We need a palletizing robot arm, with its own gripper, for brickworks. It takes green bricks off a belt table and stacks them on kiln cars, a job people still do by hand in wet grit. It has to lift 108 bricks at once: six rows of 18, spaced 55 mm along the row. Finished bricks are 240 x 115 x 53 mm and stand on edge. Wet, they are 247 mm long give or take 3, 54.6 thick, and the whole layer weighs 315 kg. The table can space the rows however you like, up to 320 mm. The load at the tool face is 500 kg, gripper included.

It must turn to any side and set a layer down 2.8 m from its own centre, anywhere from 0.3 to 1.1 m above the floor, within 3 mm, three layers a minute, round the clock. It should be protected to IP54. Customers have 400 V three-phase, 8 kW to spare, and air at 6 bar. Their cranes lift 3 tonnes, and the robot with gripper has to go in as one piece. It stands on our existing floor plate: 720 mm square, M20 anchors on 640 x 540 and 540 x 640. Other grippers must fit too, so keep our tool face: 250 mm across, a 100 mm recess 10 deep, twelve M12 on a 200 circle and a 10 mm dowel 80 from the centre.

We expect to sell 400 a year. I'd like to build one for under 55,000 dollars, gripper included, control cabinet not. How you get there, and who makes what, is up to you.

# The design

**What one layer asks of the arm**

The bricks take 315 kg of the 500, which leaves 185 kg for the gripper. The arm always sets bricks down level, so the tool only has to travel and turn about the vertical. The hard case is full load at full reach.

**Decisions on the arm**

1. **Four driven axes, kept level by rods.** A gantry would span 5.6 m and put columns among the kiln tracks. A six-axis arm needs a tilt drive at its far end, which with the tool 0.25 m ahead of it must hold 500 kg x 9.81 x 0.25 m = 1.2 kN m. Two levelling parallelograms do that with plain rods.

2. **Links of 1,250 and 1,400 mm.** The shoulder stands 270 mm out and 880 up, and the tool hangs 250 ahead of the wrist pivot. With the elbow at its 158° limit the tool axis reaches 270 + 2,601 + 250 = 3,121 mm. At 2.8 m the fingertips go from the floor to 1.28 m.

3. **The forearm's drive sits at the shoulder.** Motor and reducer weigh 114 kg. At the elbow they would add 114 x 9.81 x 1.25 = 1.4 kN m to axis 2, more than its margin. Instead a crank and push rod work the forearm. At full reach the rod's lever is 209 mm, so it pulls 9.1 / 0.209 = about 43.5 kN. A roller bearing between the hubs of lower arm and crank returns this force without tilting the reducers.

4. **Springs for axis 2, iron for axis 3.** With the lower arm level, load and links ask about 12 kN m (estimated masses). Three nested springs pull 34 kN at a lever of 202 mm and take off 6.9. A weight doing the same at 0.5 m would be 1.4 t, and break the 3 t limit. The forearm asks about 9.2 kN m; a counterweight of some 390 kg on the crank, with crank and push rod, takes off about 3.6.

5. **One motor size for three axes.** Balanced like this, axes 2 and 3 need about 5.5 and 5.6 kN m at their worst angles; for axis 2 that is a little short of level. A 5.5 kW motor gives 35 N m x 203.5 x 0.85 = 6.05. Unbalanced, axis 2 would need a motor twice as strong. The cost aim decides this: three like motors and two like reducers.

6. **Axis 1 has its spur gears on the fast side.** Gears of 24 and 104 teeth drive a hollow 45:1 reducer, which gives 5.8 kN m rated and 16.9 peak. Their play of 0.3 mm at 130 mm radius, divided by 45, is only 0.16 mm at full reach. Loaded inertia is about 8,000 kg m², so 10 kN m swings the arm 100° in 2.4 s. The controller takes 3.5 s, to stay within the 8 kW.

7. **Axis 4** has a 1.8 kW motor and 89.6:1, for 0.88 kN m. Load and gripper have at most 240 kg m², so a quarter turn takes 1.3 s.

8. **Preloaded taper bearings in the link pivots.** Shim packs set the preload, so that pivots add no play to the 3 mm. Seal lips point outward: grit stays out and old grease can leave.

9. **Stops.** A fixed stop would cost axis 1 part of its ±180°. Its dog therefore pushes a slider, which lands at 181.5°. The slider's tube folds in a runaway; slider and rods are then replaced. Axes 2 and 3 meet hard pads.

**Decisions on the gripper**

10. **A spring finger on each end of every brick.** Rigid bars would hold only the longest bricks. Each finger is a 3 x 38 mm spring steel leaf. 105 N at its pad, 175 mm below the lip, stress it to 105 x 175 / 57 = 322 MPa and bend it over 10 mm, so 3 mm of brick length changes the grip little. At a friction of 0.5, two ends hold 105 N against a brick's 29 N.

11. **Rows at 284 mm.** Jaws open to 258 mm and are 280 over their backs, which leaves 4 mm between neighbours. Twelve 50 mm air cylinders close them; the valves keep their position without power, and check valves keep the jaws shut without air.

12. **Bars that hold the bricks down.** Their undersides are 116 mm above the fingertips. A wet brick is about 118 high, so the tips stay 2 mm off the table.

**Making 400 a year**

- *Base, turret, links, wrist, motor plates, balancer can:* sand-cast ductile iron, then milled. Patterns pay at this volume, and cores make the links hollow. The forearm sees only some 20 to 25 MPa; stiffness matters, so aluminium loses. Castings get 1° of draft and raised pads for machining.
- *Counterweight:* cast iron, cored so that no wall gets too thick to pour.
- *Levelling rods:* cast aluminium; the long front one is two equal halves.
- *Pins and end washers:* turned 42CrMo4, hardened. *Spacers, caps, balancer lid, piston and guide, tool flange:* turned C45. *Cable tubes:* turned stainless steel.
- *Gears:* hobbed and case-hardened 16MnCr5.
- *Balancer springs:* coiled, peened and preset by a spring maker.
- *Hand-hole covers, panel, hangers:* laser-cut. *Lifting brackets:* plasma-cut 25 mm steel.
- *Jaw beams:* 4.7 km a year, enough for an extrusion die with the fingers' lip in it.
- *Fingers and rubber pads:* 86,400 of each a year, so a progressive die and a mould.
- *Gripper frame:* sawn aluminium tube, bar and plate. *Balancer, guide and stop rods:* chromed shafting, cut to length.
- *Bought:* motors with brakes and absolute encoders, reducers, bearings, seals, cylinders, valves, sensors.

**Cables and air**

Everything enters at a panel behind the base, passes a split rubber seal in the connector box's tunnel and rises through the hollow axis 1. The seal has ten bores with 3 mm of rubber between them, and is bedded in flange sealant, since the tunnel stays as cast. A free length of 1.5 m takes the 180° twist, 120° a metre. The wrist's bundle runs inside both links and crosses each joint near its axis; the gripper's cable and air hose go on down through axis 4. A battery board keeps the encoders' turn counts.

**Putting it together, and reaching it later**

1. Cable tube and reducer 1 into the base; then turntable, gears, cover and motor.
2. Turret over the motor; stop slider into its trough.
3. Lower arm, left reducer, plate and motor; then crank, hub pin, right-hand drive and counterweight.
4. Forearm, elbow pins, push rod, elbow plate, rear rod.
5. Balancer, pinned with the lower arm upright, where it pulls 12 kN.
6. Wrist, front rod, axis 4, tool flange.
7. Harness through the hand holes; grease; zero with pins.
8. Gripper, built on a bench and bolted on.

Stub pins have puller threads, and the backup battery can be changed without losing positions while the cabinet feeds the encoders. It sits behind the panel with the 400 V socket, so lock off the motors' supply first.

**Check against the brief**

- *500 kg:* not shown, and to be tested; on estimated masses the drives have only 7% to spare on axis 3, so redo that sum with weighed castings before release. The gripper's estimated 185 kg uses all its share: weigh the first one, and lighten its beams if it is over.
- *108 bricks, row spacing:* met, six rows of 18 at 284 mm, under the table's 320. Grip: to be tested.
- *2.8 m, 0.3 to 1.1 m high, any side:* met; 3.12 m at most, and floor to 1.28 m at 2.8 m.
- *3 mm:* to be tested.
- *Three layers a minute:* to be tested; two 100° swings, slowed to suit the 8 kW, take 7 of the 20 s.
- *Round the clock:* not shown; at 1.6 million layers a year, the lives of reducers, bearings and harness have yet to be worked out.
- *IP54:* not met as a whole. Motors, sockets, gear rooms, pivots and the connector box are built for it, which a dust and spray test must show; the gripper's valves and sensors need a rating named. The hollow links and the base's underside are open: they need covers, unless the buyer, still to be asked, agrees. The links hold only jacketed cables and hose, but the connector box has live contacts and the battery board, and its tunnel leads into that underside: hence the split seal.
- *400 V:* met, by all four motors. *6 bar:* to be tested with the grip; two cylinders pull 2.1 kN a row before friction, and 18 fingers need 1.9. *8 kW:* the whole draw is to be tested. A 2.4 s swing would peak at 10 kN m x 1.45 rad/s / 0.85 = 17.1 kW; the controller's 3.5 s need 4.6 kN m x 1.0 rad/s / 0.85 = 5.4 kW. It lifts before or after the swing, 0.7 m in 2 s, for 500 kg x 10.5 m/s² x 0.7 m/s / 0.85 = 4.3 kW.
- *3 t:* met, 2.48 t.
- *Floor plate, tool face:* met, 720 mm square with both anchor patterns, and 250 mm across with recess, threads and dowel hole as asked; the lifting brackets and the connector box reach out past the plate.
- *400 a year:* served by patterns, dies and jigs.
- *55,000 dollars:* not costed; drives, castings and gripper must be priced before release. Shared drives, balancing and castings serve it.

Weak spots still open: the balancer springs reach about 870 MPa with the lower arm level, so peening and presetting are essential, and their fatigue life must be worked out with the spring maker. Folded in close, the gripper would hit base and motors, and the controller must bar that zone. At axis 3's lower stop the wrist passes the forearm by an estimated 3 mm: work in the casting tolerances, move the stop if they use it up, and measure the gap on the first robot. The counterweight's inner walls and the forearm may hold small voids, so the foundry has to settle their feeding and cut up samples. The stop tube's folding force is calculated only: crush sample tubes, then run the first robot into the stop at full load and speed.

**An untried stop**

Whatever the stop trials teach is not yet in the model below. They have to settle the stop tube's wall and length, and hold up the release.

design.py (build123d, millimetres) builds the pieces and their assembly, and ends with product, the parts list, where each made piece names the folder of its shop programs. Its other words: bodies: what moves as one, the first standing still; joins: how the copies of a body hold; joints: a tree, each at 0 in the pose drawn; stops: copies that meet at the end of a range; loops: pins that close a linkage; couples: gears, screws, belts and cables; springs: their two ends; cables: drawn only; order: each copy with the way it comes from, and how far; show: about six seconds of the product at work; stands: false if it is held, hung or bolted down; mounted: what a wall, door or bench holds; yearly: how many are made in a year; spec: the ratings, loads, sizes and flows of such a product; drives: what moves each axis; tools: tool points with their payload; unit: two parts of one bought reducer or screw. Part 1 of 5:

FILE: design.py
"""Four-axis palletizing robot for 500 kg, with a clamp for 108 bricks.

Each link is modelled about its own pivot, with the lower arm upright and the forearm level: x forward, y to the robot's left, z up.
"""

import math
from collections import defaultdict, namedtuple
from functools import cache

from build123d import *


# ---------------------------------------------------------------- axes and pose
SHOULDER_X, SHOULDER_Z = 270, 880
LOWER_ARM, FOREARM = 1250, 1400
WRIST_REACH, WRIST_DROP = 250, 300
CRANK_PIN = (-460, 40)  # from the shoulder; the forearm's tail pin stands the same from the elbow
REAR_LEVER = (-305, 145)  # rear levelling rod, from shoulder and elbow
FRONT_LEVER = (420, 360)  # front levelling rod, from elbow and wrist pivot
PUSH_ROD_Y, REAR_ROD_Y, FRONT_ROD_Y, BALANCER_Y = -92, 404, 176, 150
BALANCER_EYE = (-215, -10)  # on the lower arm
TRUNNION = (-320, 850)  # the balancer's, on the turret
BASE_TURN, ARM_LEAN, FOREARM_DIP, CLAMP_TURN = 28, 17, 41, 32
LEAN_RANGE, DIP_RANGE = (-45, 90), (-15.5, 120)
FOLD_LIMIT = 22  # least angle between lower arm and forearm, folded or stretched

# ---------------------------------------------------------------- castings and fits
DRAFT, WALL, PAD = 1, 12, 4  # a machined pad stands PAD proud of the cast face
LEAD_IN, PLAY, GRIP = 1, 0.04, 0.04  # chamfer at a seat's mouth; a small spigot's clearance; a press fit's interference
DOWEL, DOWEL_HOLE, DOWEL_SLIP = 24, 9.98, 10.02  # a dowel's length, the hole that it is pressed into, and the one that slips over it
FRAME_SLIP, BEAM_SLIP = 10.5, 10.2  # in the clamp, the second dowel of a pair only keeps its piece from turning: its hole has room for their distance
HUB_SLIP = 10.2  # so has the hole for a dowel beside a spigot
CLAMPING_HOLE = 6.6  # holds a casting on the machine's table
PITCH = {3: 0.5, 4: 0.7, 5: 0.8, 6: 1, 8: 1.25, 10: 1.5, 12: 1.75, 16: 2, 20: 2.5, 24: 3}
TAP_DRILL = {3: 2.5, 4: 3.3, 5: 4.2, 6: 5, 8: 6.8, 10: 8.5, 12: 10.2, 16: 14, 20: 17.5, 24: 21}
CLEARANCE = {3: 3.4, 4: 4.5, 5: 5.5, 6: 6.6, 8: 9, 10: 11, 12: 13.5, 16: 17.5, 20: 22}
HEAD = {5: 8.5, 6: 10, 8: 13, 10: 16, 12: 18, 16: 24, 20: 30}  # ISO 4762
SINK = {5: 10, 6: 11, 8: 14, 10: 18, 12: 20, 16: 26, 20: 33}
KEY = {5: 4, 6: 5, 8: 6, 10: 8, 12: 10, 16: 14, 20: 17}

# ---------------------------------------------------------------- pivots: tapered roller bearings 33212, 32012 and 32008
# Each pair stands back to back, so that it takes an overhung load. The end washer stays clear of the pin's end and clamps the outer cone on a pack
# of shims behind it: a thinner pack lets the cone further into its cup. The pack is chosen for 0.03 of preload.
# ring: where the seal runs. neck, lip, mouth: the abutments of a cone's front, a cup's back and a cup's front, which leave the cage its room.
Pivot = namedtuple("Pivot", "size pin bore width cup ring seal seal_width neck lip mouth apart boss circle screw screw_length")
# The push rod pulls 43 kN at full reach, and 78 of it reach the nearer heavy bearing, which is rated 168 kN dynamic and 236 static.
HEAVY = Pivot("Heavy", pin=60, bore=110, width=38, cup=29, ring=70, seal=110, seal_width=8, neck=67, lip=96, mouth=105, apart=30, boss=150, circle=130, screw=8, screw_length=20)
LARGE = Pivot("Large", pin=60, bore=95, width=23, cup=17.5, ring=70, seal=85, seal_width=7, neck=67, lip=85, mouth=91, apart=17, boss=134, circle=114, screw=8, screw_length=20)
SMALL = Pivot("Small", pin=40, bore=68, width=19, cup=14.5, ring=50, seal=62, seal_width=7, neck=46, lip=62, mouth=65, apart=17, boss=108, circle=86, screw=6, screw_length=16)
GAP, SLEEVE, SEAL, SPIGOT, SHIM, END_GAP, CAGE, CAP, PIN_HEAD = 4, 17, 8, 16, 1, 1.5, 4, 12, 8
END_WASHER, WASHER_SEAT = 18, 7  # its thickness, and what is left under the screw's sunk head; the screw is tightened to 70 kN
Stub = namedtuple("Stub", "d socket screw")  # a stub pin is pressed into its socket, and screwed to the wall behind it
WRIST_STUB, ELBOW_STUB, STUB_THREAD = Stub(50, 35, 100), Stub(70, 55, 120), 18
PULLER_THREAD = (20, 30)  # in a stub pin's outer end: a puller that stands on the cheek draws it with some 40 kN
ELBOW_HALF, WRIST_HALF, TAIL_HALF, CRANK_EYE_HALF, ROD_EYE_HALF = 108, 90, 28, 40, 25  # half widths of the eyes
ELBOW_BOSS, TRUNNION_FLANGE, TRUNNION_CIRCLE = 176, 20, 142

# ---------------------------------------------------------------- bought drives
Motor = namedtuple("Motor", "frame flange body brake length pilot circle screw shaft reach key key_height keyway rotor o_ring")
MAIN_MOTOR = Motor(180, 20, 245, 300, 340, 114.3, 200, 12, 35, 79, 10, 8, 3.3, 108, 135)  # 5.5 kW, flange 180
WRIST_MOTOR = Motor(130, 12, 165, 210, 245, 110, 145, 8, 24, 55, 8, 7, 3.3, 76, 118)  # 1.8 kW, flange 130
O_RING, O_GROOVE, O_DEPTH = 3.5, 5, 2.7  # squeezed by 23%
BASE_O_RING, TABLE_O_RING, COVER_O_RING, PLATE_O_RING, HUB_O_RING = 495, 385, 415, 325, 270  # their bores; they close the grease rooms
# Lengths count from the output face into the reducer.
Reducer = namedtuple("Reducer", "carrier bore plate disc rear planets length body rim rim_from rim_to circle screws screw crank_radius crank pins")
TURRET_REDUCER = Reducer(420, 140, 35, 20, 100, (102, 120), 125, 480, 580, 60, 95, 540, 24, 16, 135, 44, 46)
SHOULDER_REDUCER = Reducer(290, 58, 40, 22, 117, (3, 19), 140, 335, 395, 110, 140, 365, 24, 12, 69.75, 36, 52)
WRIST_REDUCER = Reducer(184, 76, 20, 12, 58, (60, 70), 72, 250, 250, 34, 72, 230, 8, 8, 62, 18, 40)
CASE_STEP = 10  # the case stands back from the output face
Gears = namedtuple("Gears", "module wheel pinion face")
TURRET_GEARS, WRIST_GEARS = Gears(2.5, 104, 24, 36), Gears(2, 80, 25, 22)
SHOULDER_GEARS = Gears(1.5, 74, 19, 16)  # the planets, sunk in the output plate, and the long input gear that reaches them past the motor shaft's end
TURRET_RATIO, SHOULDER_RATIO, WRIST_RATIO = 45, 1 + SHOULDER_REDUCER.pins * SHOULDER_GEARS.wheel / SHOULDER_GEARS.pinion, 28
BACKLASH = 0.15

# ---------------------------------------------------------------- base and turret
FOOT, FOOT_HIGH, ANCHORS, ANCHOR_D = 720, 40, (320, 270), 22  # eight anchors on 640 and 540 spacings
BARREL, BASE_HIGH, BASE_WEB = 600, 150, (85, 105)
BOX_BACK, BOX_FRONT, BOX_WIDE, BOX_HIGH, BOX_WALL, PANEL = -520, -305, 260, 240, 15, 4  # connector box
GASKET, GASKET_SLEEVE = 6, (6.4, 9, 4)  # four sleeves let the screws squeeze the foam by a third
BRACKET, BRACKET_SCREWS, BRACKET_SCREW_Z, BRACKET_FACE, BRACKET_PAD = 25, (238, 332), 22, FOOT / 2 + 2, (20, 128)
TUBE, TUBE_WALL, TUBE_FROM, TUBE_BOSS, TUBE_TO, TURRET_SEAL = 100, 5, 90, 116, 382, 120  # cable tube of axis 1
TABLE_D, SKIRT_D, SKIRT_Z, TABLE_Z, TABLE_TOP = 720, 510, 240, 285, 320
CARRIER_Z, GEAR_FLOOR, GEAR_ROOM, GEAR_Z, COVER_Z, MOTOR_Z = 245, 278, 400, 299, 350, 375
MOTOR_ANGLE, COVER_D, COVER_CIRCLE = 190, 490, 448
GEAR_BEARING, WRIST_BEARING = (150, 190, 20), (80, 100, 10)  # 6830 and 6816, open: tight on their gears, sliding in their seats
GEAR_END_PLAY = 0.3  # wheel and sun of axis 1 stand on a 6830 in the turntable; a second one in the cover has this much room over it
SLEEVE_BORE, SLEEVE_CIRCLE = 104, 121
# The harness is clamped where it enters the base and above the tube. Between, 1.5 m lie free in a loop and in the tube: 120 degrees a metre at most
HARNESS_POSTS, HARNESS_POST, HARNESS_PLATE, GROMMET = 220, 30, 6, 16
HARNESS, HARNESS_Z, HARNESS_BEND, CLAMP_REACH = 50, 52, 65, 42
HARNESS_LOOP = [(-345, 0), (-205, 0), (-110, -190), (110, -190), (215, 0), (110, 185), (-140, 185), (-140, 0), (0, 0)]
BUNDLE, CLIP_REACH, CLIP_BOSS, CLIP_TAB = 25, 24, 26, 3  # the wrist's cables and hose, and the clips that hold them
TURRET_FLANGE, TURRET_FLANGE_TOP, TURRET_CIRCLE, TURRET_PILOT = 700, 342, 654, 560
DRUM_HALF, DRUM_TOP, TUB_TOP, TUB_FRONT, TUB_WALL = 297, 455, 690, 400, 20
FRONT_PLATE, FRONT_PLATE_Z = (170, 120), 600  # the rating plate, on the tub's sloping front
HOUSING_D, HOUSING_FROM, HOUSING_TO = 430, 75, 165  # round shoulder housings, from the reducer's output face
FLAT = 4  # a casting stands on such flats while its other side is milled
ARM_FACE, CRANK_FACE, PILOT = 200, -170, 6  # where the two shoulder reducers bear
MOTOR_PLATE_D, MOTOR_PLATE = 392, 30
HUB_DRAIN_R, HUB_OUTLET_R, OUTLET_BOSS, GREASE_HOLE, ARM_OUTLET, CRANK_OUTLET = 110, 171, 18, 8, 32, 16
SUPPORT_IN, SUPPORT_OUT = 151, 180  # the balancer's supports, from its middle

# ---------------------------------------------------------------- end stops and zeroing
# Axis 1 turns right round, so its dog pushes a slider along two rods until this meets two buffers, 1.5 degrees past the controller's limit.
# The slider is a tube between two blocks, level with the gap between the dog and the trough's ends: it is pressed in line, and the rods only guide it.
# It bears the drive's peak of 41 kN unharmed. At full speed and load (8.7 kJ) the tube folds by 46 at about 190 kN, and slider and rods are renewed.
STOP_X, STOP_TUBE_Z, STOP_BLOCK, CRUSH_TUBE, STOP_TRAVEL = -415, 321, (60, 15, 80), (48.3, 5, 80), 108
STOP_ROD, STOP_RODS_APART, STOP_ROD_Z, STOP_BUFFER, STOP_SQUEEZE = 16, 32, 287, (28, 12), 4  # squeezed so far, the buffers let the block land on iron
STOP_WALL, STOP_END, STOP_FLOOR, STOP_TOP, TABLE_ZERO_Z = 18, 25, 15, 320, 307
TURRET_DOG, TURRET_DOG_HIGH = [(300, 85, 5), (378, 43, 20), (450, 37, 8)], 34  # half its outline
# On axes 2 and 3 a cast dog meets a hard pad on the housing half a degree past the limit. at: from the upright, forward; half: half its width in degrees.
Dog = namedtuple("Dog", "at half limits")
ARM_DOG, CRANK_DOG = Dog(0, 10, LEAN_RANGE), Dog(-90, 19, DIP_RANGE)
DOG_R, DOG_TOP, BLOCK_R, BLOCK_FROM, BLOCK_ANGLE, BUFFER_ANGLE = (173, 228), 67, (191, 231), 24, 18, 2.5
STOP_PAD = 8  # a thin face of polyurethane on a steel plate: it stops the links before they meet each other or a motor
ZERO_PIN = 8  # each axis is zeroed with a pin through two reamed holes; axis 4 with a gauge that has two pins

# ---------------------------------------------------------------- links
HUB_R, ARM_FRONT, ARM_BACK, ARM_HALF, HUB_RIGHT = 172, 135, -32, 129, -128
ARM_WINDOW, ARM_WINDOW_Z, ARM_PAD_X = (90, 150), 620, -40
LUG_GAP, LUG, EYE_PIN, EYE_PIN_FLANGE, EYE_PIN_CIRCLE = 44, 26, 25, 64, 48
CRANK_IN, WEIGHT_FACE = -136, -176
# The counterweight is one casting. Cored slots, open at its foot and toward the shoulder, keep its sections under the foundry's 60
WEIGHT_SLOTS, WEIGHT_SLOT, WEIGHT_WALL, WEIGHT_RIM, WEIGHT_TIE = 4, 27, 57, 32, 32
# A roller bearing ties the lower arm's free side to the crank, so that the push rod's force returns between the hubs and tilts neither reducer
HUB_BEARING, HUB_PIN_FLANGE, HUB_PIN_CIRCLE = (60, 110, 34), (134, 16), 106
WEIGHT_SCREWS = [(-650, -90), (-730, 40), (-600, 210), (-720, 220)]
ROOT_FRONT, ROOT_TOP, ROOT_WINDOW, ROOT_WINDOW_AT = 295, 200, (100, 90), (175, 100)
BUFFER_AT, BUFFER_D, BUFFER_HIGH, ELBOW_SLOT = (250, 72), 36, 20, 110
PUSH_ROD_HALF, PUSH_ROD_FRONT, PUSH_ROD_BACK = 36, -108, -260  # its flank passes the crank at 8
ROD_D, ROD_EYE_R, ROD_NECK, ROD_FLANGE, ROD_FLANGE_T, ROD_BOLTS = 60, 50, 170, (112, 132), 22, (76, 96)
WRIST_SIDE, WRIST_PARTING, WRIST_BOTTOM, WRIST_DECK, WRIST_WALL = 142, 100, -170, -120, 14
FLANGE_D, FLANGE_T, FLANGE_RECESS, FLANGE_CIRCLE, FLANGE_DOWEL, FLANGE_BORE = 250, 25, 100, 200, 80, 60  # tool flange: 12 x M12 on 200
WRIST_GEAR_Z, WRIST_ROOM, WRIST_ROOM_TOP, WRIST_TUBE, WRIST_SLEEVE_BORE, WRIST_SLEEVE_CIRCLE = -175, 170, -150, 50, 52, 63
WRIST_TUBE_BOSS, WRIST_TUBE_TO = WRIST_DECK - 0.5, WRIST_DECK - 3
COVER_SHEET = 2

# ---------------------------------------------------------------- balancer
CAN_D, CAN_HALF, CAN_FLANGE, CAN_CIRCLE, CAN_BOSS, CAN_BAND = 270, 270, 292, 269, 146, (5, 48)
CAN_RIM, CAN_TAPER = 24, 17  # the flange is short, so that it passes the motor of axis 1 when the lower arm leans back
LID, PISTON, PISTON_BACK, SPRING_STEP = 25, 13, -251, 5
ROD_GUIDE, ROD_GUIDE_LENGTH, ROD_BUSH = 64, 110, 30  # its two bushes keep the piston 5 clear of the cast bore
ROD_GUIDE_FLANGE, ROD_GUIDE_CIRCLE = (100, 8), 82  # it slides into the lid and is screwed down, so that nothing more squeezes its bushes
BALANCER_ROD, BALANCER_ROD_LENGTH, BALANCER_BUSH, ROD_END_NECK, ROD_END_PITCH = 40, 526, 46, 60, 2
BUSH_BORE = BALANCER_ROD + 0.1  # of rod and trunnion bushes as sold (D8); pressing them in closes it by 0.035
Spring = namedtuple("Spring", "wire outer coils free step")
# Three nested springs of 51CrV4, shot-peened and preset, with ground ends; the middle one is wound left-handed. Each is centred on a step of its own at both ends,
# 4 from the next. Together 85 N/mm: 12 kN with the arm upright; 34 kN with it level, 38 short of solid, at 870 MPa. A working cycle swings them by 250 MPa.
OUTER_SPRING, MIDDLE_SPRING, INNER_SPRING = Spring(23, 236, 7, 660, 0), Spring(18, 182, 9, 635, SPRING_STEP), Spring(14, 138, 11.5, 600, 2 * SPRING_STEP)
SPRINGS = {"Outer spring": OUTER_SPRING, "Middle spring": MIDDLE_SPRING, "Inner spring": INNER_SPRING}
TRUNNION_PIN_D, TRUNNION_PIN_CIRCLE = 110, 84

# ---------------------------------------------------------------- clamp: x across the rows, y along them, z from the tool flange
BRICK, BRICK_PITCH, FINGERS, ROWS = 247, 55, 18, 3  # a wet brick is 247 x 54.6, and shrinks to 240 x 53; rows in each half
OPENING, STROKE, ROW_PITCH = BRICK + 11, 50, 284  # between the pads' crests; their lead-ins catch a brick that lies 12 off
GRIPPING = 41  # of the stroke: 11 close the gap, and 30 bend fingers and beams until each brick is pressed with about 105 N
ADAPTER, HUB_PLATE = 20, (280, 480, 15)  # the frame over the tubes
CROSS_TUBE, CROSS_LENGTH, CROSS_Y = (80, 50, 5), ROWS * ROW_PITCH + 88, 190
SPINE, SPINE_WALL, SPINE_LENGTH = 80, 5, 1690
NUT_PLATE, WASHER = (60, 12), (13, 24, 2.5)  # a dowel through each nut plate holds it in its cross tube, and locates the joint
BACKING = (64, 8, 60)  # at each joint a steel plate in the spine takes the screws' heads, and carries their pull out to the side walls
BEAM, BEAM_HIGH, BEAM_TOP, FIXED_BEAM, MOVING_BEAM = 20, 66, -189, 984, 974
LIP, LIP_TIP, LIP_SLANT = 40, 3, 12  # the beams are extruded with a lip, which slants on the bricks' side
BEAM_SEAM = [(0, -4), (1.5, -1), (0, 2)]  # a flute along the outer face sets the lip off
# Each finger is a leaf of hardened spring steel. It is screwed on the bricks' side of the lip and bends over its tip, well away from the hole:
# 105 N bend it 12.5, at 320 MPa. Its top edge butts on a ledge, which keeps it square.
FINGER, FINGER_WIDE, FINGER_BEND, FINGER_HOLE, FINGER_TIP, FACING = 3, 38, 15, 10, -510, 8
# A pad's section, up from the finger's tip: a lead-in, then a slope that the bent finger lays flat on the middle of the brick's end
FACING_SECTION = [(5, 0), (90, 0), (90, 3), (40, FACING), (5, 1)]
GUIDE, GUIDE_WALL, GUIDE_BUSH, GUIDE_Y, CYLINDER_Y = 40, 3, 44, 425, 265  # the guides alone take the jaws' twist
GUIDE_SEAT, GUIDE_BUSH_LENGTH = GUIDE + 0.02, 12  # a short bush lets its beam twist without cocking on the rod
GUIDE_BLOCK, GUIDE_BLOCK_LENGTH, GUIDE_BLOCK_HOLES = 60, 20, 42  # it lengthens a moving beam's seat, and is tightened once the rod is in
LIGHTENING, LIGHTENING_HOLES, LIGHTENING_PITCH = 40, 4, 80  # in the middle of a moving beam, where it is hardly twisted
COUPLING = (26, 45)  # it floats, so that a piston rod only pulls
CYLINDER_BORE, CYLINDER, CYLINDER_LENGTH, CYLINDER_HOLES, CYLINDER_ROD = 50, 65.5, 45 + STROKE, 46.5, 16  # ISO 21287
SIDE_PLATE, SIDE_PLATE_HIGH, HANGER, HANGER_STEM, STRIPPER, STRIPPER_Z, STRIPPER_PITCH = 15, 90, 12, 60, (12, 14), -387, 210
VALVE, DISTRIBUTOR, DISTRIBUTOR_Y, REGULATOR = (60, 240, 60), (30, 240, 30), 355, (150, 70, 110)  # bought air units
REGULATOR_Y, SENSOR_X = -198, 62
SENSOR, SENSOR_HOLES, SENSOR_NOSE = (31, 20, 11), 25.4, 3  # the usual miniature housing, with two M3 an inch apart; it looks down on the set-down level

# ---------------------------------------------------------------- backup board in the connector box
BOARD, BOARD_HOLES, BOARD_AT, STANDOFF, STANDOFF_D = (100, 50, 1.6), (90, 40), (0, 62), 10, 4.2
# Heavy connectors: size 24 B for power and 16 B for signals, so that neither plug fits the other's socket.
Socket = namedtuple("Socket", "at cutout screws")
SOCKETS = Socket((-50, -34), (35, 112), (32, 130)), Socket((20, -38), (35, 86), (32, 103))
AIR_INLET, BATTERY_AT, EARTH_AT, EARTH_LUG = (80, -60), (80, 10), (-92, 20), 2


# ================================================================ ways of drawing
UP, DOWN, LEFT, RIGHT, FORE, AFT = Rot(0, 0, 0), Rot(180, 0, 0), Rot(-90, 0, 0), Rot(90, 0, 0), Rot(0, 90, 0), Rot(0, -90, 0)
ON_FLOOR, HANGING = (Align.CENTER, Align.CENTER, Align.MIN), (Align.CENTER, Align.CENTER, Align.MAX)
Round = namedtuple("Round", "u v r")  # in an outline: a circle that it wraps
# A cut is machined from each place along its -z: drill, ream, tap, thread (tapped through), sink, cone (ends in the drill's point),
# seat, lead (a chamfer), bore, groove, or core (left as cast).
Cut = namedtuple("Cut", "kind places d depth pitch", defaults=[0])


def piloted(d):
    """A large spigot's diameter: its clearance grows with its size."""
    return d - round(d / 2000, 2)


def side(y):
    """Sketch plane of a side view: u is x, v is z."""
    return Plane.XZ.offset(-y)


def plan(z):
    return Plane.XY.offset(z)


def front(x):
    """Sketch plane of a front view: u is y, v is z."""
    return Plane.YZ.offset(x)


def on_side(spot, y, way):
    return Pos(spot[0], y, spot[1]) * way


def lift(place, by):
    return place * Pos(0, 0, by)


def lifted(spots, by):
    return [lift(place, by) for place in spots]


def polar(place, circle, angles):
    return [place * Rot(0, 0, angle) * Pos(circle / 2, 0, 0) for angle in angles]


def ring(place, circle, count, start=0):
    return polar(place, circle, [start + 360 * k / count for k in range(count)])


def corners(place, wide, high):
    return [place * Pos(u * wide / 2, v * high / 2, 0) for u in (-1, 1) for v in (-1, 1)]


def rectangle(wide, high, radius, at=(0, 0)):
    return [(at[0] + u * wide / 2, at[1] + v * high / 2, radius) for u, v in ((-1, -1), (1, -1), (1, 1), (-1, 1))]


def swung(spot, angle):
    """A spot of the side view, tipped forward by an angle."""
    c, s = math.cos(math.radians(angle)), math.sin(math.radians(angle))
    return spot[0] * c + spot[1] * s, spot[1] * c - spot[0] * s


def outline(plane, spots, inset=0):
    """A closed sketch of lines and tangent arcs. Each spot is a corner (u, v, radius) or a Round."""
    if sum(a[0] * b[1] - a[1] * b[0] for a, b in zip(spots, [*spots[1:], spots[0]])) < 0:
        spots = spots[::-1]

    def headings(circles):
        return [math.atan2(v1 - v0, u1 - u0) - math.asin((r1 - r0) / math.hypot(u1 - u0, v1 - v0))
                for (u0, v0, r0), (u1, v1, r1) in zip(circles, [*circles[1:], circles[0]])]

    def touch(circle, heading):
        return circle[0] + circle[2] * math.sin(heading), circle[1] - circle[2] * math.cos(heading)

    ways, circles = headings([spot if isinstance(spot, Round) else (*spot[:2], 0) for spot in spots]), []
    for k, spot in enumerate(spots):
        if not isinstance(spot, Round):
            bend = (ways[k] - ways[k - 1] + math.pi) % math.tau - math.pi
            radius, middle = math.copysign(spot[2], bend), ways[k - 1] + bend / 2
            spot = (spot[0] - radius * math.sin(middle) / math.cos(bend / 2), spot[1] + radius * math.cos(middle) / math.cos(bend / 2), radius)
        circles.append((spot[0], spot[1], spot[2] - inset))
    with BuildSketch(plane) as sketch:
        with BuildLine():
            for k, circle in enumerate(circles):
                sweep = (ways[k] - ways[k - 1]) % math.tau - (math.tau if circle[2] < 0 else 0)
                if circle[2]:
                    ThreePointArc(*(touch(circle, ways[k - 1] + sweep * share) for share in (0, 0.5, 1)))
                Line(touch(circle, ways[k]), touch(circles[(k + 1) % len(circles)], ways[k]))
        make_face()
    return sketch.sketch


def creases(solid):
    """The edges at which faces meet at an angle."""
    beside = defaultdict(list)
    for face in solid.faces():
        for edge in face.edges():
            beside[edge].append(face)
    return [edge for edge, faces in beside.items() if len(faces) == 2 and faces[0].normal_at(edge @ 0.5).get_angle(faces[1].normal_at(edge @ 0.5)) > 25]


def sculpt(profile, across, parting, radius, inset=0):
    """A cast limb: its side view, drafted both ways from the parting, trimmed to its front or top view, with all edges rounded."""
    reach = across.bounding_box()
    with BuildPart() as limb:
        for way, depth in ((1, reach.max.Y - parting), (-1, parting - reach.min.Y)):
            if depth > 0:
                extrude(outline(Plane((0, parting, 0), (1, 0, 0), (0, way, 0)),
                                [spot._replace(v=-way * spot.v) if isinstance(spot, Round) else (spot[0], -way * spot[1], spot[2]) for spot in profile], inset),
                                amount=depth + 1, taper=DRAFT)
        extrude(across, amount=2000, both=True, mode=Mode.INTERSECT)
        fillet(creases(limb.part), radius)
    return limb.part


def slab(profile, y0, y1, radius, parting=None):
    """A cast wall between two side planes, drafted from its middle or from a parting."""
    return sculpt(profile, outline(front(0), [(y0, -2000, 0), (y1, -2000, 0), (y1, 2000, 0), (y0, 2000, 0)]),
                  (y0 + y1) / 2 if parting is None else parting, radius)


def boss(place, d, depth, radius=0, mode=Mode.ADD):
    """A drafted round boss whose top face lies at a place."""
    with BuildPart(mode=Mode.PRIVATE) as cone:
        Cone(d / 2 + depth * math.tan(math.radians(DRAFT)), d / 2, depth, align=HANGING)
        if radius:
            fillet(cone.edges().filter_by(GeomType.CIRCLE).sort_by(Axis.Z)[0], radius)
    add(place * cone.part, mode=mode)


def chamfered(profile):
    """The corners (radius, z) of a turned section; a third number chamfers that corner."""
    points = []
    for before, (r, z, *size), after in zip([profile[-1], *profile], profile, [*profile[1:], profile[0]]):
        for other in (before, after) if size else ():
            share = size[0] / math.hypot(other[0] - r, other[1] - z)
            points.append((r + (other[0] - r) * share, z + (other[1] - z) * share))
        points += [] if size else [(r, z)]
    return points


def section(profile):
    """The half section of a turned piece, for a revolve about z."""
    return outline(Plane.XZ, [(r, z, 0) for r, z in chamfered(profile)])


def sleeve(bore, d, z0, z1, edge=0):
    return [(r / 2, z, edge) if edge and r else (r / 2, z) for r, z in ((bore, z0), (d, z0), (d, z1), (bore, z1))]


def cutter(cut):
    """The half section that a cut takes away."""
    r, depth = cut.d / 2, cut.depth
    if cut.kind == "groove":
        return sleeve(cut.d, cut.d + 2 * O_GROOVE, -depth, 0)
    if cut.kind == "tap":
        core, drilled = (cut.d - cut.pitch if cut.pitch else TAP_DRILL[cut.d]) / 2, depth + 3 * (cut.pitch or PITCH[cut.d])
        return [(0, 0), (r, 0), (r, -depth), (core, -depth), (core, -drilled), (0, -drilled)]
    if cut.kind == "cone":
        return [(0, 0), (r, 0), (r, -depth), (0, -depth - 0.6 * r)]
    if cut.kind == "lead":
        return [(0, 0), (r + LEAD_IN, 0), (r, -LEAD_IN), (0, -LEAD_IN)]
    if cut.kind == "seat":
        return [(0, 0), (r + LEAD_IN, 0), (r, -LEAD_IN), (r, -depth), (0, -depth)]
    return sleeve(0, cut.d, -depth, 0)


def machine(cuts):
    """Takes holes, seats and grooves out of the piece being built."""
    for cut in cuts:
        with BuildPart(mode=Mode.PRIVATE) as tool:
            revolve(section(cutter(cut)), Axis.Z)
        with Locations(*cut.places):
            add(tool.part, mode=Mode.SUBTRACT)


def through(spots, screw, depth):
    return Cut("drill", spots, CLEARANCE[screw], depth)


def counterbored(spots, screw, depth, sunk=0):
    return [through(spots, screw, depth), Cut("sink", spots, SINK[screw], sunk or screw + 1)]


def groove(face, o_ring):
    return Cut("groove", [face], o_ring + O_RING - O_GROOVE, O_DEPTH)


def sunk_clamping(spots, depth):
    """Clamping holes in a face that is milled: the screws' heads lie under it."""
    return [Cut("drill", spots, CLAMPING_HOLE, depth), Cut("cone", spots, 22, 5)]


def turned(profile, cuts=()):
    with BuildPart() as piece:
        revolve(section(profile), Axis.Z)
        machine(cuts)
    return piece.part


def machined(casting, cuts):
    with BuildPart() as piece:
        add(casting)
        machine(cuts)
    return piece.part


# ================================================================ pivots
def stack(pivot, rows):
    """Length of the spacers and bearings on a pin. A pivot's seat is the face of the eye that holds the pin, with z along the pin."""
    return SLEEVE + rows * pivot.width + (rows - 1) * pivot.apart


def cap_face(seat, pivot, rows):
    return lift(seat, stack(pivot, rows) + SPIGOT)


def cap_screws(face, pivot):
    return ring(face, pivot.circle, 4, 45)


def pivot_boss(seat, pivot, rows, d=0, parting=None):
    """It is drafted toward its cap, or both ways from a parting."""
    top, slope = stack(pivot, rows) + SPIGOT, math.tan(math.radians(DRAFT))
    if parting is None:
        return boss(cap_face(seat, pivot, rows), d or pivot.boss, top - GAP, 3)
    waist = min(abs(parting - seat.position.Y), top - 1)
    r = pivot.boss / 2 + slope * max(top - waist, waist - GAP)
    with BuildPart(mode=Mode.PRIVATE) as cones:
        revolve(outline(Plane.XZ, [(0, GAP, 0), (r - slope * (waist - GAP), GAP, 3), (r, waist, 0), (r - slope * (top - waist), top, 0), (0, top, 0)]), Axis.Z)
    add(seat * cones.part)


def housing_cuts(seat, pivot, rows, screws=None):
    """The first cup stops on a step: with its back in a fork's cheek, with its front in a pair."""
    face, step = cap_face(seat, pivot, rows), SLEEVE + (rows - 1) * (pivot.width - pivot.cup)
    seal_top = SEAL_AT + SEAL + 1 if rows > 1 else step
    cage_room = [Cut("bore", [lift(seat, step)], pivot.mouth, step - seal_top)] if rows > 1 else []
    return [Cut("seat", [face], pivot.bore, stack(pivot, rows) + SPIGOT - step), *cage_room, Cut("bore", [lift(seat, seal_top)], pivot.seal, seal_top - SEAL_AT),
            Cut("core", [lift(seat, SEAL_AT)], pivot.ring + 5, SEAL_AT),
            screws or Cut("tap", cap_screws(face, pivot), pivot.screw, pivot.screw_length)]


def heavy_cuts(seat):
    """The heavy pair's cups go in from both sides, and stop with their backs on a rib."""
    face = cap_face(seat, HEAVY, 2)
    return [Cut("seat", [face], HEAVY.bore, SPIGOT + HEAVY.width), Cut("seat", [lift(seat, GAP) * DOWN], HEAVY.bore, SLEEVE + HEAVY.width - GAP),
            Cut("core", [lift(face, -SPIGOT - HEAVY.width)], HEAVY.lip, HEAVY.apart + PAD), Cut("tap", cap_screws(face, HEAVY), HEAVY.screw, HEAVY.screw_length)]


def socket_cuts(seat, stub):
    return [Cut("seat", [seat], stub.d, stub.socket), Cut("thread", [lift(seat, -stub.socket)], 12, STUB_THREAD + 2)]


def eye_cuts(faces, pivot, half):
    return [Cut("seat", faces[:1], pivot.pin, 2 * half + 0.5), Cut("lead", faces[1:], pivot.pin, LEAD_IN)]


def fork(spot, y, half):
    """The two seats of a forked pivot."""
    return [on_side(spot, y + half, LEFT), on_side(spot, y - half, RIGHT)]


SEAL_AT = SLEEVE - SEAL - 2
ELBOW_SEATS, WRIST_SEATS = fork((0, 0), 0, ELBOW_HALF), fork((0, 0), 0, WRIST_HALF)
TAIL_SEATS = fork(CRANK_PIN, PUSH_ROD_Y, TAIL_HALF)
CRANK_SEAT = on_side(CRANK_PIN, PUSH_ROD_Y - CRANK_EYE_HALF, RIGHT)
PLATE_SEAT = lift(cap_face(ELBOW_SEATS[0], LARGE, 1), TRUNNION_FLANGE)
LUG_SEAT = Pos(SHOULDER_X, 0, SHOULDER_Z) * on_side(REAR_LEVER, REAR_ROD_Y + ROD_EYE_HALF, LEFT)
PLATE_REAR_SEAT = on_side(REAR_LEVER, REAR_ROD_Y - ROD_EYE_HALF, RIGHT)
PLATE_FRONT_SEAT = on_side(FRONT_LEVER, FRONT_ROD_Y + ROD_EYE_HALF, LEFT)
WRIST_TOP_SEAT = on_side(FRONT_LEVER, FRONT_ROD_Y - ROD_EYE_HALF, RIGHT)


def journal(pivot):
    return pivot.pin - PLAY / 2


def cap_nose(pivot, play):
    """It reaches in to the last cup, round the cage."""
    spigot, nose = (pivot.bore - play) / 2, SPIGOT + pivot.width - pivot.cup
    return [(0, CAP / 2), (pivot.lip / 2, CAP / 2), (pivot.lip / 2, 1 - SPIGOT), (pivot.mouth / 2, 1 - SPIGOT), (pivot.mouth / 2, -nose),
            (spigot, -nose, LEAD_IN / 2), (spigot, 0)]


def headed_pin(pivot, eye):
    r, end = journal(pivot) / 2, stack(pivot, 2) - END_GAP
    profile = [(0, -eye - PIN_HEAD), (pivot.pin / 2 + 8, -eye - PIN_HEAD, 2), (pivot.pin / 2 + 8, -eye), (r, -eye), (r, end, LEAD_IN), (0, end)]
    return profile, [Cut("tap", [Pos(0, 0, end)], 12, 28)]


def cap(pivot):
    """It is bedded in flange sealant. Grease goes in at its middle, through the bearings, and out under the seal's lip, which points outward."""
    r, top = pivot.boss / 2 - 1, Pos(0, 0, CAP)
    profile = [*cap_nose(pivot, 4 * PLAY), (r, 0), (r, CAP, 1), (0, CAP)]
    return profile, [*counterbored(cap_screws(top, pivot), pivot.screw, CAP, pivot.screw), Cut("thread", [top], 6, CAP / 2)]


TRUNNION_NIPPLE, GREASE_WAY = Rot(0, 0, 30) * Pos(ELBOW_BOSS / 2 - 2, 0, CAP) * FORE, 52


def plate_trunnion():
    """It is also the cap of the elbow's left bearing, which is greased through its flange."""
    r, end = ELBOW_BOSS / 2 - 2, TRUNNION_FLANGE + stack(LARGE, 2) - END_GAP
    profile = [*cap_nose(LARGE, PLAY), (r, 0), (r, TRUNNION_FLANGE, 1), (journal(LARGE) / 2, TRUNNION_FLANGE), (journal(LARGE) / 2, end, LEAD_IN), (0, end)]
    return profile, [*counterbored(ring(Pos(0, 0, TRUNNION_FLANGE), TRUNNION_CIRCLE, 6), 12, TRUNNION_FLANGE), Cut("tap", [Pos(0, 0, end)], 12, 28),
                     Cut("tap", [TRUNNION_NIPPLE], 6, 9), Cut("cone", [TRUNNION_NIPPLE], TAP_DRILL[6], GREASE_WAY),
                     Cut("cone", [Rot(0, 0, 30) * Pos(r - GREASE_WAY + 2, 0, CAP / 2) * DOWN], 4, CAP / 2)]


def stub_pin(stub):
    """Its collar carries the seal; where the shank is as thick as the collar, it stops on the socket's floor."""
    r, hole, shoulder = (stub.d + GRIP) / 2, CLEARANCE[12] / 2, SLEEVE - SHIM
    foot, collar = (1 - stub.socket, [(r, 0), (LARGE.ring / 2, 0)]) if stub.d < LARGE.ring else (-stub.socket, [])
    return [(hole, foot), (r, foot, LEAD_IN), *collar, (max(r, LARGE.ring / 2), SLEEVE - CAGE), (LARGE.neck / 2, shoulder - 1), (LARGE.neck / 2, shoulder),
            (journal(LARGE) / 2, shoulder), (journal(LARGE) / 2, PIN_END, LEAD_IN), (hole, PIN_END)], [Cut("tap", [Pos(0, 0, PIN_END)], *PULLER_THREAD)]


def end_washer(pivot):
    """It bridges the pin's end, so it is thick and hardened."""
    return sleeve(CLEARANCE[12], pivot.ring, 0, END_WASHER), [Cut("sink", [Pos(0, 0, END_WASHER)], SINK[12], END_WASHER - WASHER_SEAT)]


PIN_END = stack(LARGE, 1) - END_GAP
STUB_PIN, ELBOW_PIN = stub_pin(WRIST_STUB), stub_pin(ELBOW_STUB)
TAIL_PIN = sleeve(0, journal(LARGE), -TAIL_HALF - PIN_END, TAIL_HALF + PIN_END,
                  LEAD_IN), [Cut("tap", [lift(way, TAIL_HALF + PIN_END) for way in (UP, DOWN)], 12, 28)]
CRANK_PIN_SHAPE, ROD_PIN = headed_pin(HEAVY, 2 * CRANK_EYE_HALF), headed_pin(SMALL, 2 * ROD_EYE_HALF)
HEAVY_CAP, LARGE_CAP, SMALL_CAP, PLATE_TRUNNION = cap(HEAVY), cap(LARGE), cap(SMALL), plate_trunnion()
LARGE_SLEEVE, SMALL_SLEEVE = ((sleeve(pivot.pin + 0.1, pivot.ring, 0, SLEEVE, 0.5), []) for pivot in (LARGE, SMALL))
TAIL_SLEEVE = [((LARGE.pin + 0.1) / 2, 0, 0.5), (LARGE.ring / 2, 0, 0.5), (LARGE.ring / 2, SLEEVE - CAGE), (LARGE.neck / 2 - 0.5, SLEEVE - SHIM),
               ((LARGE.pin + 0.1) / 2, SLEEVE - SHIM, 0.5)], []
HEAVY_SPACER, LARGE_SPACER, SMALL_SPACER = ((sleeve(pivot.pin + 0.1, pivot.neck, 0, pivot.apart - SHIM, 0.5), []) for pivot in (HEAVY, LARGE, SMALL))
LARGE_CUP_SPACER, SMALL_CUP_SPACER = ((sleeve(pivot.lip, pivot.bore - 0.2, 0, pivot.apart, 0.5), []) for pivot in (LARGE, SMALL))
LARGE_WASHER, SMALL_WASHER = end_washer(LARGE), end_washer(SMALL)


def make_stub_pin():
    return turned(*STUB_PIN)


def make_elbow_pin():
    return turned(*ELBOW_PIN)


def make_tail_pin():
    return turned(*TAIL_PIN)


def make_crank_pin():
    return turned(*CRANK_PIN_SHAPE)


def make_rod_pin():
    return turned(*ROD_PIN)


def make_plate_trunnion():
    return turned(*PLATE_TRUNNION)


def make_heavy_cap():
    return turned(*HEAVY_CAP)


def make_large_cap():
    return turned(*LARGE_CAP)


def make_small_cap():
    return turned(*SMALL_CAP)


def make_large_sleeve():
    return turned(*LARGE_SLEEVE)


def make_small_sleeve():
    return turned(*SMALL_SLEEVE)


def make_tail_sleeve():
    return turned(*TAIL_SLEEVE)


def make_heavy_spacer():
    return turned(*HEAVY_SPACER)


def make_large_spacer():
    return turned(*LARGE_SPACER)


def make_small_spacer():
    return turned(*SMALL_SPACER)


def make_large_cup_spacer():
    return turned(*LARGE_CUP_SPACER)


def make_small_cup_spacer():
    return turned(*SMALL_CUP_SPACER)


def make_large_washer():
    return turned(*LARGE_WASHER)


def make_small_washer():
    return turned(*SMALL_WASHER)


# ================================================================ base and axis 1
def gear_distance(gears):
    return gears.module * (gears.wheel + gears.pinion) / 2


def motor_screws(face, motor):
    return ring(face, motor.circle, 4, 45)


def motor_cuts(face, motor, pilot_depth, screws):
    return [Cut("seat", [face], motor.pilot, pilot_depth), groove(face, motor.o_ring), screws]


def case_screws(output, reducer, at):
    """The ring of screws in a reducer's rim; output is its output face, with z into the reducer."""
    return ring(lift(output, at), reducer.circle, reducer.screws, 180 / reducer.screws)


def carrier_screws(output):
    """The twelve screws through the pillars of a shoulder reducer's carrier."""
    return [spot for turn in (60, 180, 300) for spot in (*polar(output, 226, (turn - 15, turn, turn + 15)), *polar(output, 168, [turn]))]


TURRET_MOTOR_FACE = Rot(0, 0, MOTOR_ANGLE) * Pos(gear_distance(TURRET_GEARS), 0, MOTOR_Z) * Rot(0, 0, 90)  # its plugs face the axis
TABLE_SCREWS = polar(Rot(0, 0, MOTOR_ANGLE) * Pos(0, 0, GEAR_FLOOR), 350, range(30, 340, 20))  # none under the pinion
COVER_SCREWS = polar(Rot(0, 0, MOTOR_ANGLE), COVER_CIRCLE, range(35, 330, 58))
# Where the turret overhangs its flange, the screws go in from below.
TURRET_SCREWS, UNDER_SCREWS = polar(UP, TURRET_CIRCLE, (140, 160, 200, 220, 245)), polar(UP, TURRET_CIRCLE, (15, 40, 65, 115, 295, 320, 345))
TURRET_DOWEL, SCREW_BOSS, SPOT_FACE = Pos(TURRET_CIRCLE / 2, 0, TABLE_TOP), 8, 2
PANEL_FACE = Location(Plane((BOX_BACK, 0, BOX_HIGH / 2 + PAD), (0, -1, 0), (-1, 0, 0)))
PANEL_SIZE = (BOX_WIDE - 2, BOX_HIGH - 2)
PANEL_SCREWS = corners(UP, BOX_WIDE - 28, BOX_HIGH - 32)
BASE_EARTH = PANEL_FACE * Pos(*EARTH_AT, BOX_BACK - BOX_FRONT + BOX_WALL)
BRACKET_PADS = corners(UP, 2 * BRACKET_FACE - BRACKET_PAD[0], sum(BRACKET_SCREWS))
BRACKET_HOLES = [Pos(u * BRACKET_FACE, v * y, BRACKET_SCREW_Z) * (FORE if u > 0 else AFT) for u in (-1, 1) for v in (-1, 1) for y in BRACKET_SCREWS]
FOOT_OUTLINE = [(u * a, v * b, r) for u, v in ((1, 1), (-1, 1), (-1, -1), (1, -1))
                for a, b, r in [(FOOT / 2 - 42, 150, 60), (FOOT / 2, 215, 20), (FOOT / 2, FOOT / 2, 12), (215, FOOT / 2, 20),
                                (150, FOOT / 2 - 42, 60)][::u * v]]
BASE_HOLLOW = 540
TUNNEL = [(-85, PAD + 18, 15), (85, PAD + 18, 15), (85, BASE_WEB[0] - 2, 15), (-85, BASE_WEB[0] - 2, 15)]  # from the connector box to the hollow
BASE_NIPPLE = Pos(0, -BARREL / 2 - 1, BASE_WEB[1] + 5) * RIGHT  # grease goes in under the reducer, and out at the gear cover
CLAMPED_RUN = [Vector(*spot, HARNESS_Z + HARNESS / 2 + CLIP_TAB) for spot in HARNESS_LOOP[1:3]]
BASE_CLIP = Location(Plane((CLAMPED_RUN[0] + CLAMPED_RUN[1]) / 2, (CLAMPED_RUN[0] - CLAMPED_RUN[1]).rotate(Axis.Z, 90), (0, 0, -1))) * Pos(-CLAMP_REACH, 0, 0)
STOP_WIDE, STOP_LAND = STOP_BLOCK[0] + 2 * (3 + STOP_WALL), STOP_TRAVEL + CRUSH_TUBE[2] / 2 + STOP_BLOCK[1] + STOP_SQUEEZE
STOP_LONG = 2 * (STOP_LAND - STOP_SQUEEZE + STOP_BUFFER[1] + STOP_END)
STOP_RODS_X = [STOP_X + way * STOP_RODS_APART / 2 for way in (-1, 1)]
STOP_ENDS = [seat for x in STOP_RODS_X for seat in fork((x, STOP_ROD_Z), 0, STOP_LONG / 2)]
STOP_ROD_SCREWS = [Pos(x, (STOP_LONG - STOP_END) / 2, STOP_TOP) for x in STOP_RODS_X]
BASE_CLAMPING = corners(DOWN, 430, 600)
BASE_CUTS = [
    Cut("seat", [Pos(0, 0, BASE_HIGH)], TURRET_REDUCER.body, TURRET_REDUCER.length - TURRET_REDUCER.rim_to + 2),
    Cut("seat", [Pos(0, 0, TUBE_BOSS)], TUBE, TUBE_BOSS - TUBE_FROM),
    groove(Pos(0, 0, BASE_HIGH), BASE_O_RING),
    Cut("tap", case_screws(Pos(0, 0, BASE_HIGH), TURRET_REDUCER, 0), 16, 30),
    Cut("drill", [spot for a, b in (ANCHORS, ANCHORS[::-1]) for spot in corners(Pos(0, 0, FOOT_HIGH), 2 * a, 2 * b)], ANCHOR_D, FOOT_HIGH),
    Cut("tap", BRACKET_HOLES, 20, 36),
    Cut("tap", [BASE_EARTH], 4, 7),
    Cut("tap", [BASE_CLIP], 6, 12),
    Cut("tap", [BASE_NIPPLE], 8, 12),
    Cut("drill", [BASE_NIPPLE], TAP_DRILL[8], 65),
    Cut("ream", STOP_ENDS, STOP_ROD + PLAY / 2, STOP_END + 1),
    Cut("thread", STOP_ROD_SCREWS, 8, STOP_TOP - STOP_ROD_Z - 4),
    Cut("ream", [Pos(STOP_X + way * STOP_WIDE / 2, 0, TABLE_ZERO_Z) * (FORE if way > 0 else AFT) for way in (-1, 1)], ZERO_PIN, STOP_WALL + 1),
    Cut("tap", [PANEL_FACE * spot for spot in PANEL_SCREWS], 6, 14),
    *sunk_clamping(BASE_CLAMPING, FOOT_HIGH)]

@cache
def base_casting():
    with BuildPart() as base:
        extrude(outline(plan(PAD), FOOT_OUTLINE), amount=-PAD)
        extrude(outline(plan(PAD), FOOT_OUTLINE), amount=FOOT_HIGH - PAD, taper=DRAFT)
        boss(Pos(0, 0, BASE_HIGH), BARREL, BASE_HIGH - FOOT_HIGH)
        fillet(base.edges().filter_by(GeomType.CIRCLE).filter_by(lambda edge: edge.radius > BARREL / 2 + 1), 10)
        for spot in BRACKET_PADS:
            extrude(outline(plan(0), rectangle(*BRACKET_PAD, 3, tuple(spot.position))), amount=FOOT_HIGH)
        # the connector box, and on it the trough of the stop's slider, with a land over the buffers at each end
        for stop, top in ((BOX_FRONT, BOX_HIGH + PAD), (BOX_FRONT + 50, BASE_HIGH - 12)):
            extrude(outline(plan(top), rectangle(stop - BOX_BACK + 40, BOX_WIDE, 14, ((stop + BOX_BACK) / 2 - 20, 0))), amount=PAD - top, taper=-DRAFT)
        split(bisect_by=front(BOX_BACK))
        floor, room, under_land = BOX_HIGH + PAD, STOP_WIDE - 2 * STOP_WALL, STOP_ROD_Z + STOP_BUFFER[0] / 2 + 3
        extrude(outline(plan(floor - STOP_FLOOR), rectangle(STOP_WIDE, STOP_LONG, 25, (STOP_X, 0))), amount=STOP_TOP - floor + STOP_FLOOR, taper=DRAFT)
        extrude(outline(plan(floor), rectangle(room, 2 * STOP_LAND, 3, (STOP_X, 0))), amount=STOP_TOP, mode=Mode.SUBTRACT)
        extrude(outline(plan(floor), rectangle(room, STOP_LONG - 2 * STOP_END, 3, (STOP_X, 0))), amount=under_land - floor, mode=Mode.SUBTRACT)
        # the box's room, its tunnel, and the hollow under the web that leads the harness to the tube
        extrude(outline(front(BOX_BACK), rectangle(BOX_WIDE, BOX_HIGH, 40, (0, BOX_HIGH / 2 + PAD)), BOX_WALL), amount=BOX_FRONT - BOX_BACK - BOX_WALL,
                dir=(1, 0, 0), mode=Mode.SUBTRACT)
        extrude(outline(front(BOX_BACK), TUNNEL), amount=300,
                dir=(1, 0, 0), mode=Mode.SUBTRACT)
        revolve(outline(Plane.XZ, [(0, 0, 0), (BASE_HOLLOW / 2, 0, 0), (BASE_HOLLOW / 2 - 2, BASE_WEB[0], 12), (TUBE / 2 - TUBE_WALL, BASE_WEB[0], 2),
                                   (TUBE / 2 - TUBE_WALL, TUBE_BOSS, 0),
                                   (TUBE / 2 + 20, TUBE_BOSS, 0), (TUBE / 2 + 24, BASE_WEB[1] - PAD, 4), (TURRET_REDUCER.body / 2 - 12, BASE_WEB[1] - PAD, 8),
                                   (TURRET_REDUCER.body / 2 - 10, BASE_HIGH, 0), (0, BASE_HIGH, 0)]), Axis.Z, mode=Mode.SUBTRACT)
        extrude(outline(plan(BASE_WEB[1] - 2), rectangle(24, 30, 6, (0, 17 - TURRET_REDUCER.body / 2))), amount=BASE_HIGH, mode=Mode.SUBTRACT)  # the grease way's mouth
        boss(BASE_CLIP, CLIP_BOSS, 2 * PAD)
    return base.part


def make_stop_rod():
    return turned(sleeve(0, STOP_ROD, -STOP_LONG, 0))


STOP_BLOCK_Z = STOP_ROD_Z - STOP_BUFFER[0] / 2 + STOP_BLOCK[2] / 2
STOP_BLOCK_CUTS = [Cut("drill", [on_side((x - STOP_X, STOP_ROD_Z - STOP_BLOCK_Z), STOP_BLOCK[1] / 2, LEFT) for x in STOP_RODS_X], STOP_ROD + 0.5, STOP_BLOCK[1])]


def make_crush_tube():
    d, wall, length = CRUSH_TUBE
    return turned(sleeve(d - 2 * wall, d, -length / 2, length / 2))


def make_stop_block():
    with BuildPart() as block:
        Box(*STOP_BLOCK)
        machine(STOP_BLOCK_CUTS)
    return block.part


def make_base():
    return machined(base_casting(), BASE_CUTS)


GEAR_SEAT, GEAR_SHOULDER = GEAR_BEARING[1] + PLAY / 2, GEAR_BEARING[1] - 10
TURNTABLE_CLAMPING = polar(Pos(0, 0, TABLE_TOP - PAD), 530, (0, 180))
TURNTABLE_CUTS = [
    Cut("seat", [Pos(0, 0, SKIRT_Z) * DOWN], TURRET_REDUCER.carrier, CARRIER_Z - SKIRT_Z),
    Cut("seat", [Pos(0, 0, COVER_Z)], GEAR_ROOM, COVER_Z - GEAR_FLOOR),
    Cut("seat", [Pos(0, 0, GEAR_FLOOR)], GEAR_SEAT, GEAR_BEARING[2]),
    Cut("core", [Pos(0, 0, GEAR_FLOOR)], GEAR_SHOULDER, GEAR_FLOOR - SKIRT_Z),
    groove(Pos(0, 0, CARRIER_Z) * DOWN, TABLE_O_RING),
    groove(Pos(0, 0, COVER_Z), COVER_O_RING),
    through(TABLE_SCREWS, 16, GEAR_FLOOR - SKIRT_Z),
    Cut("tap", lifted(COVER_SCREWS, COVER_Z), 10, 24),
    Cut("thread", lifted(TURRET_SCREWS, TABLE_TOP), 16, TABLE_TOP - TABLE_Z),
    *counterbored([lift(spot, TABLE_Z) * DOWN for spot in UNDER_SCREWS], 16, TABLE_TOP - TABLE_Z, SPOT_FACE),
    Cut("ream", [TURRET_DOWEL], DOWEL_HOLE, DOWEL / 2),
    Cut("ream", [Pos(-TABLE_D / 2, 0, TABLE_ZERO_Z) * AFT], ZERO_PIN, 15),
    Cut("drill", TURNTABLE_CLAMPING, CLAMPING_HOLE, TABLE_TOP - TABLE_Z)]


@cache
def turntable_casting():
    pilot = piloted(TURRET_PILOT) / 2
    with BuildPart() as table:
        revolve(outline(Plane.XZ, [(0, SKIRT_Z, 0), (SKIRT_D / 2 - 1, SKIRT_Z, 0), (SKIRT_D / 2, TABLE_Z, 4), (TABLE_D / 2 - 1, TABLE_Z, 4),
                                   (TABLE_D / 2, TABLE_TOP, 0), (pilot, TABLE_TOP, 0),
                                   (pilot, TABLE_TOP + PILOT, 0), (pilot - 5, TABLE_TOP + PILOT, 0), (pilot - 6, TABLE_TOP - PAD, 3),
                                   (COVER_D / 2 + 4, TABLE_TOP - PAD, 4),
                                   (COVER_D / 2 + 2, COVER_Z, 0), (0, COVER_Z, 0)]), Axis.Z)
    return table.part


def make_turntable():
    return machined(turntable_casting(), TURNTABLE_CUTS)


COVER_TOP = MOTOR_Z - PAD
COVER_NIPPLES = polar(Rot(0, 0, MOTOR_ANGLE) * Pos(0, 0, COVER_TOP), 300, (115, 245))
POST_SCREWS = ring(UP, HARNESS_POSTS, 2, MOTOR_ANGLE + 90)
GEAR_COVER_CUTS = [
    Cut("seat", [Pos(0, 0, COVER_Z - PILOT) * DOWN], GEAR_SEAT, GEAR_BEARING[2] + GEAR_END_PLAY),
    Cut("bore", [Pos(0, 0, COVER_Z - PILOT + GEAR_BEARING[2]) * DOWN], GEAR_SHOULDER, 1),
    Cut("bore", [Pos(0, 0, COVER_Z - PILOT + GEAR_BEARING[2] + 1) * DOWN], TURRET_SEAL, MOTOR_Z - COVER_Z + PILOT - GEAR_BEARING[2] - 1),
    *motor_cuts(TURRET_MOTOR_FACE, MAIN_MOTOR, 8, Cut("thread", motor_screws(TURRET_MOTOR_FACE, MAIN_MOTOR), 12, MOTOR_Z - COVER_Z)),
    Cut("core", [lift(TURRET_MOTOR_FACE, -8)], 76, MOTOR_Z - COVER_Z),
    through(lifted(COVER_SCREWS, COVER_TOP), 10, COVER_TOP - COVER_Z),
    Cut("tap", lifted(POST_SCREWS, COVER_TOP), 6, 13),
    Cut("thread", COVER_NIPPLES, 8, COVER_TOP - COVER_Z)]


@cache
def gear_cover_casting():
    with BuildPart() as cover:
        boss(Pos(0, 0, COVER_TOP), COVER_D, COVER_TOP - COVER_Z)
        with BuildSketch(Plane(TURRET_MOTOR_FACE)):
            RectangleRounded(MAIN_MOTOR.frame, MAIN_MOTOR.frame, 16)
        extrude(amount=COVER_Z - MOTOR_Z, taper=-DRAFT)
        boss(Pos(0, 0, MOTOR_Z - 0.5), TUBE + 36, PAD)
        revolve(section(sleeve(GEAR_ROOM - 20, piloted(GEAR_ROOM), COVER_Z - PILOT, COVER_Z)), Axis.Z)
        revolve(section(sleeve(0, GEAR_BEARING[1] + 24, COVER_Z - PILOT, COVER_Z)), Axis.Z)
    return cover.part


def make_gear_cover():
    return machined(gear_cover_casting(), GEAR_COVER_CUTS)


# ================================================================ turret
SHOULDER = Pos(SHOULDER_X, 0, SHOULDER_Z)
ARM_OUTPUT, CRANK_OUTPUT = on_side((0, 0), ARM_FACE, LEFT), on_side((0, 0), CRANK_FACE, RIGHT)
HOUSINGS = [SHOULDER * ARM_OUTPUT, SHOULDER * CRANK_OUTPUT]
SHOULDER_DOGS = list(zip(HOUSINGS, (ARM_DOG, CRANK_DOG)))


def spoke(output, angle):
    """A shoulder reducer's output face, with x at an angle forward of the upright."""
    x, z = swung((0, 1), angle)
    return Location(Plane(output.position, (x, 0, z), output.z_axis.direction))


def sector(output, angle, half, radii, z0, z1, draft=0):
    """A rounded block between two spokes."""
    with BuildPart(mode=Mode.PRIVATE) as block:
        with BuildSketch(plan(z0)):
            Circle(radii[1])
            Circle(radii[0], mode=Mode.SUBTRACT)
            Polygon((0, 0), *((radii[1], way * radii[1] * math.tan(math.radians(half))) for way in (-1, 1)), align=None, mode=Mode.INTERSECT)
        extrude(amount=z1 - z0, taper=draft)
        fillet(block.edges(), 3)
    return spoke(output, angle) * block.part


def stop_faces(dog):
    """The angle of each stop's face, and the way that the dog meets it."""
    return [(dog.at + limit + way * (dog.half + BUFFER_ANGLE), way) for limit, way in zip(dog.limits, (-1, 1))]


def zero_hole(output, dog, level, depth=20):
    return Cut("ream", [spoke(output, dog.at) * Pos(SHOULDER_REDUCER.circle / 2, 0, level)], ZERO_PIN, depth)


def hub_outlet(output, under):
    """Where a link's relief plug sits: on the front of its hub, so far under the reducer's output face."""
    return output * Pos(HUB_OUTLET_R, 0, -under) * FORE


def outlet_cuts(output, under):
    """Grease goes in at the motor plate, through the whole reducer, and out of a planet's pocket through the link's hub"""
    plug = hub_outlet(output, under)
    return [Cut("cone", [output * Pos(HUB_DRAIN_R, 0, 0)], GREASE_HOLE, under + 3), Cut("cone", [plug], TAP_DRILL[8], HUB_OUTLET_R - HUB_DRAIN_R),
            Cut("tap", [plug], 8, 12)]


def zero_ways(level, depth):
    """The zeroing pin passes motor plate and reducer between two screws."""
    return through(ring(Pos(0, 0, level), SHOULDER_REDUCER.circle, 4), ZERO_PIN, depth)


STOP_SEATS = [spoke(output, angle) * Pos(sum(BLOCK_R) / 2, 0, (BLOCK_FROM + DOG_TOP) / 2) * (RIGHT if way * output.z_axis.direction.Y > 0 else LEFT)
              for output, dog in SHOULDER_DOGS for angle, way in stop_faces(dog)]
SUPPORT_FACES = fork(TRUNNION, BALANCER_Y, SUPPORT_OUT)
LUG_END = cap_face(LUG_SEAT, SMALL, 2).position.Y
TURRET_WINDOW = [(125, 490, 18), (205, 545, 25), (215, 625, 20), (125, 650, 18)]
WING_BOSS = on_side((-156, 628), BALANCER_Y + SUPPORT_OUT + PAD, LEFT)
TUB_SLOPE = (TUB_FRONT - DRUM_HALF) / (TUB_TOP - DRUM_TOP)
FRONT_PLATE_FACE = lift(Location(Plane((DRUM_HALF + TUB_SLOPE * (FRONT_PLATE_Z - DRUM_TOP), 0, FRONT_PLATE_Z), (0, 1, 0), (1, 0, -TUB_SLOPE))), PAD)
FRONT_PLATE_SCREWS = corners(UP, *(size - 20 for size in FRONT_PLATE))
TURRET_CLAMPING = [(x, z) for x in (-70, -140) for z in (380, 440)]
TURRET_FOOT_CLAMPING = polar(Pos(0, 0, TABLE_TOP) * DOWN, TURRET_CIRCLE, (104, 128, 150, 170, 190, 210, 232))
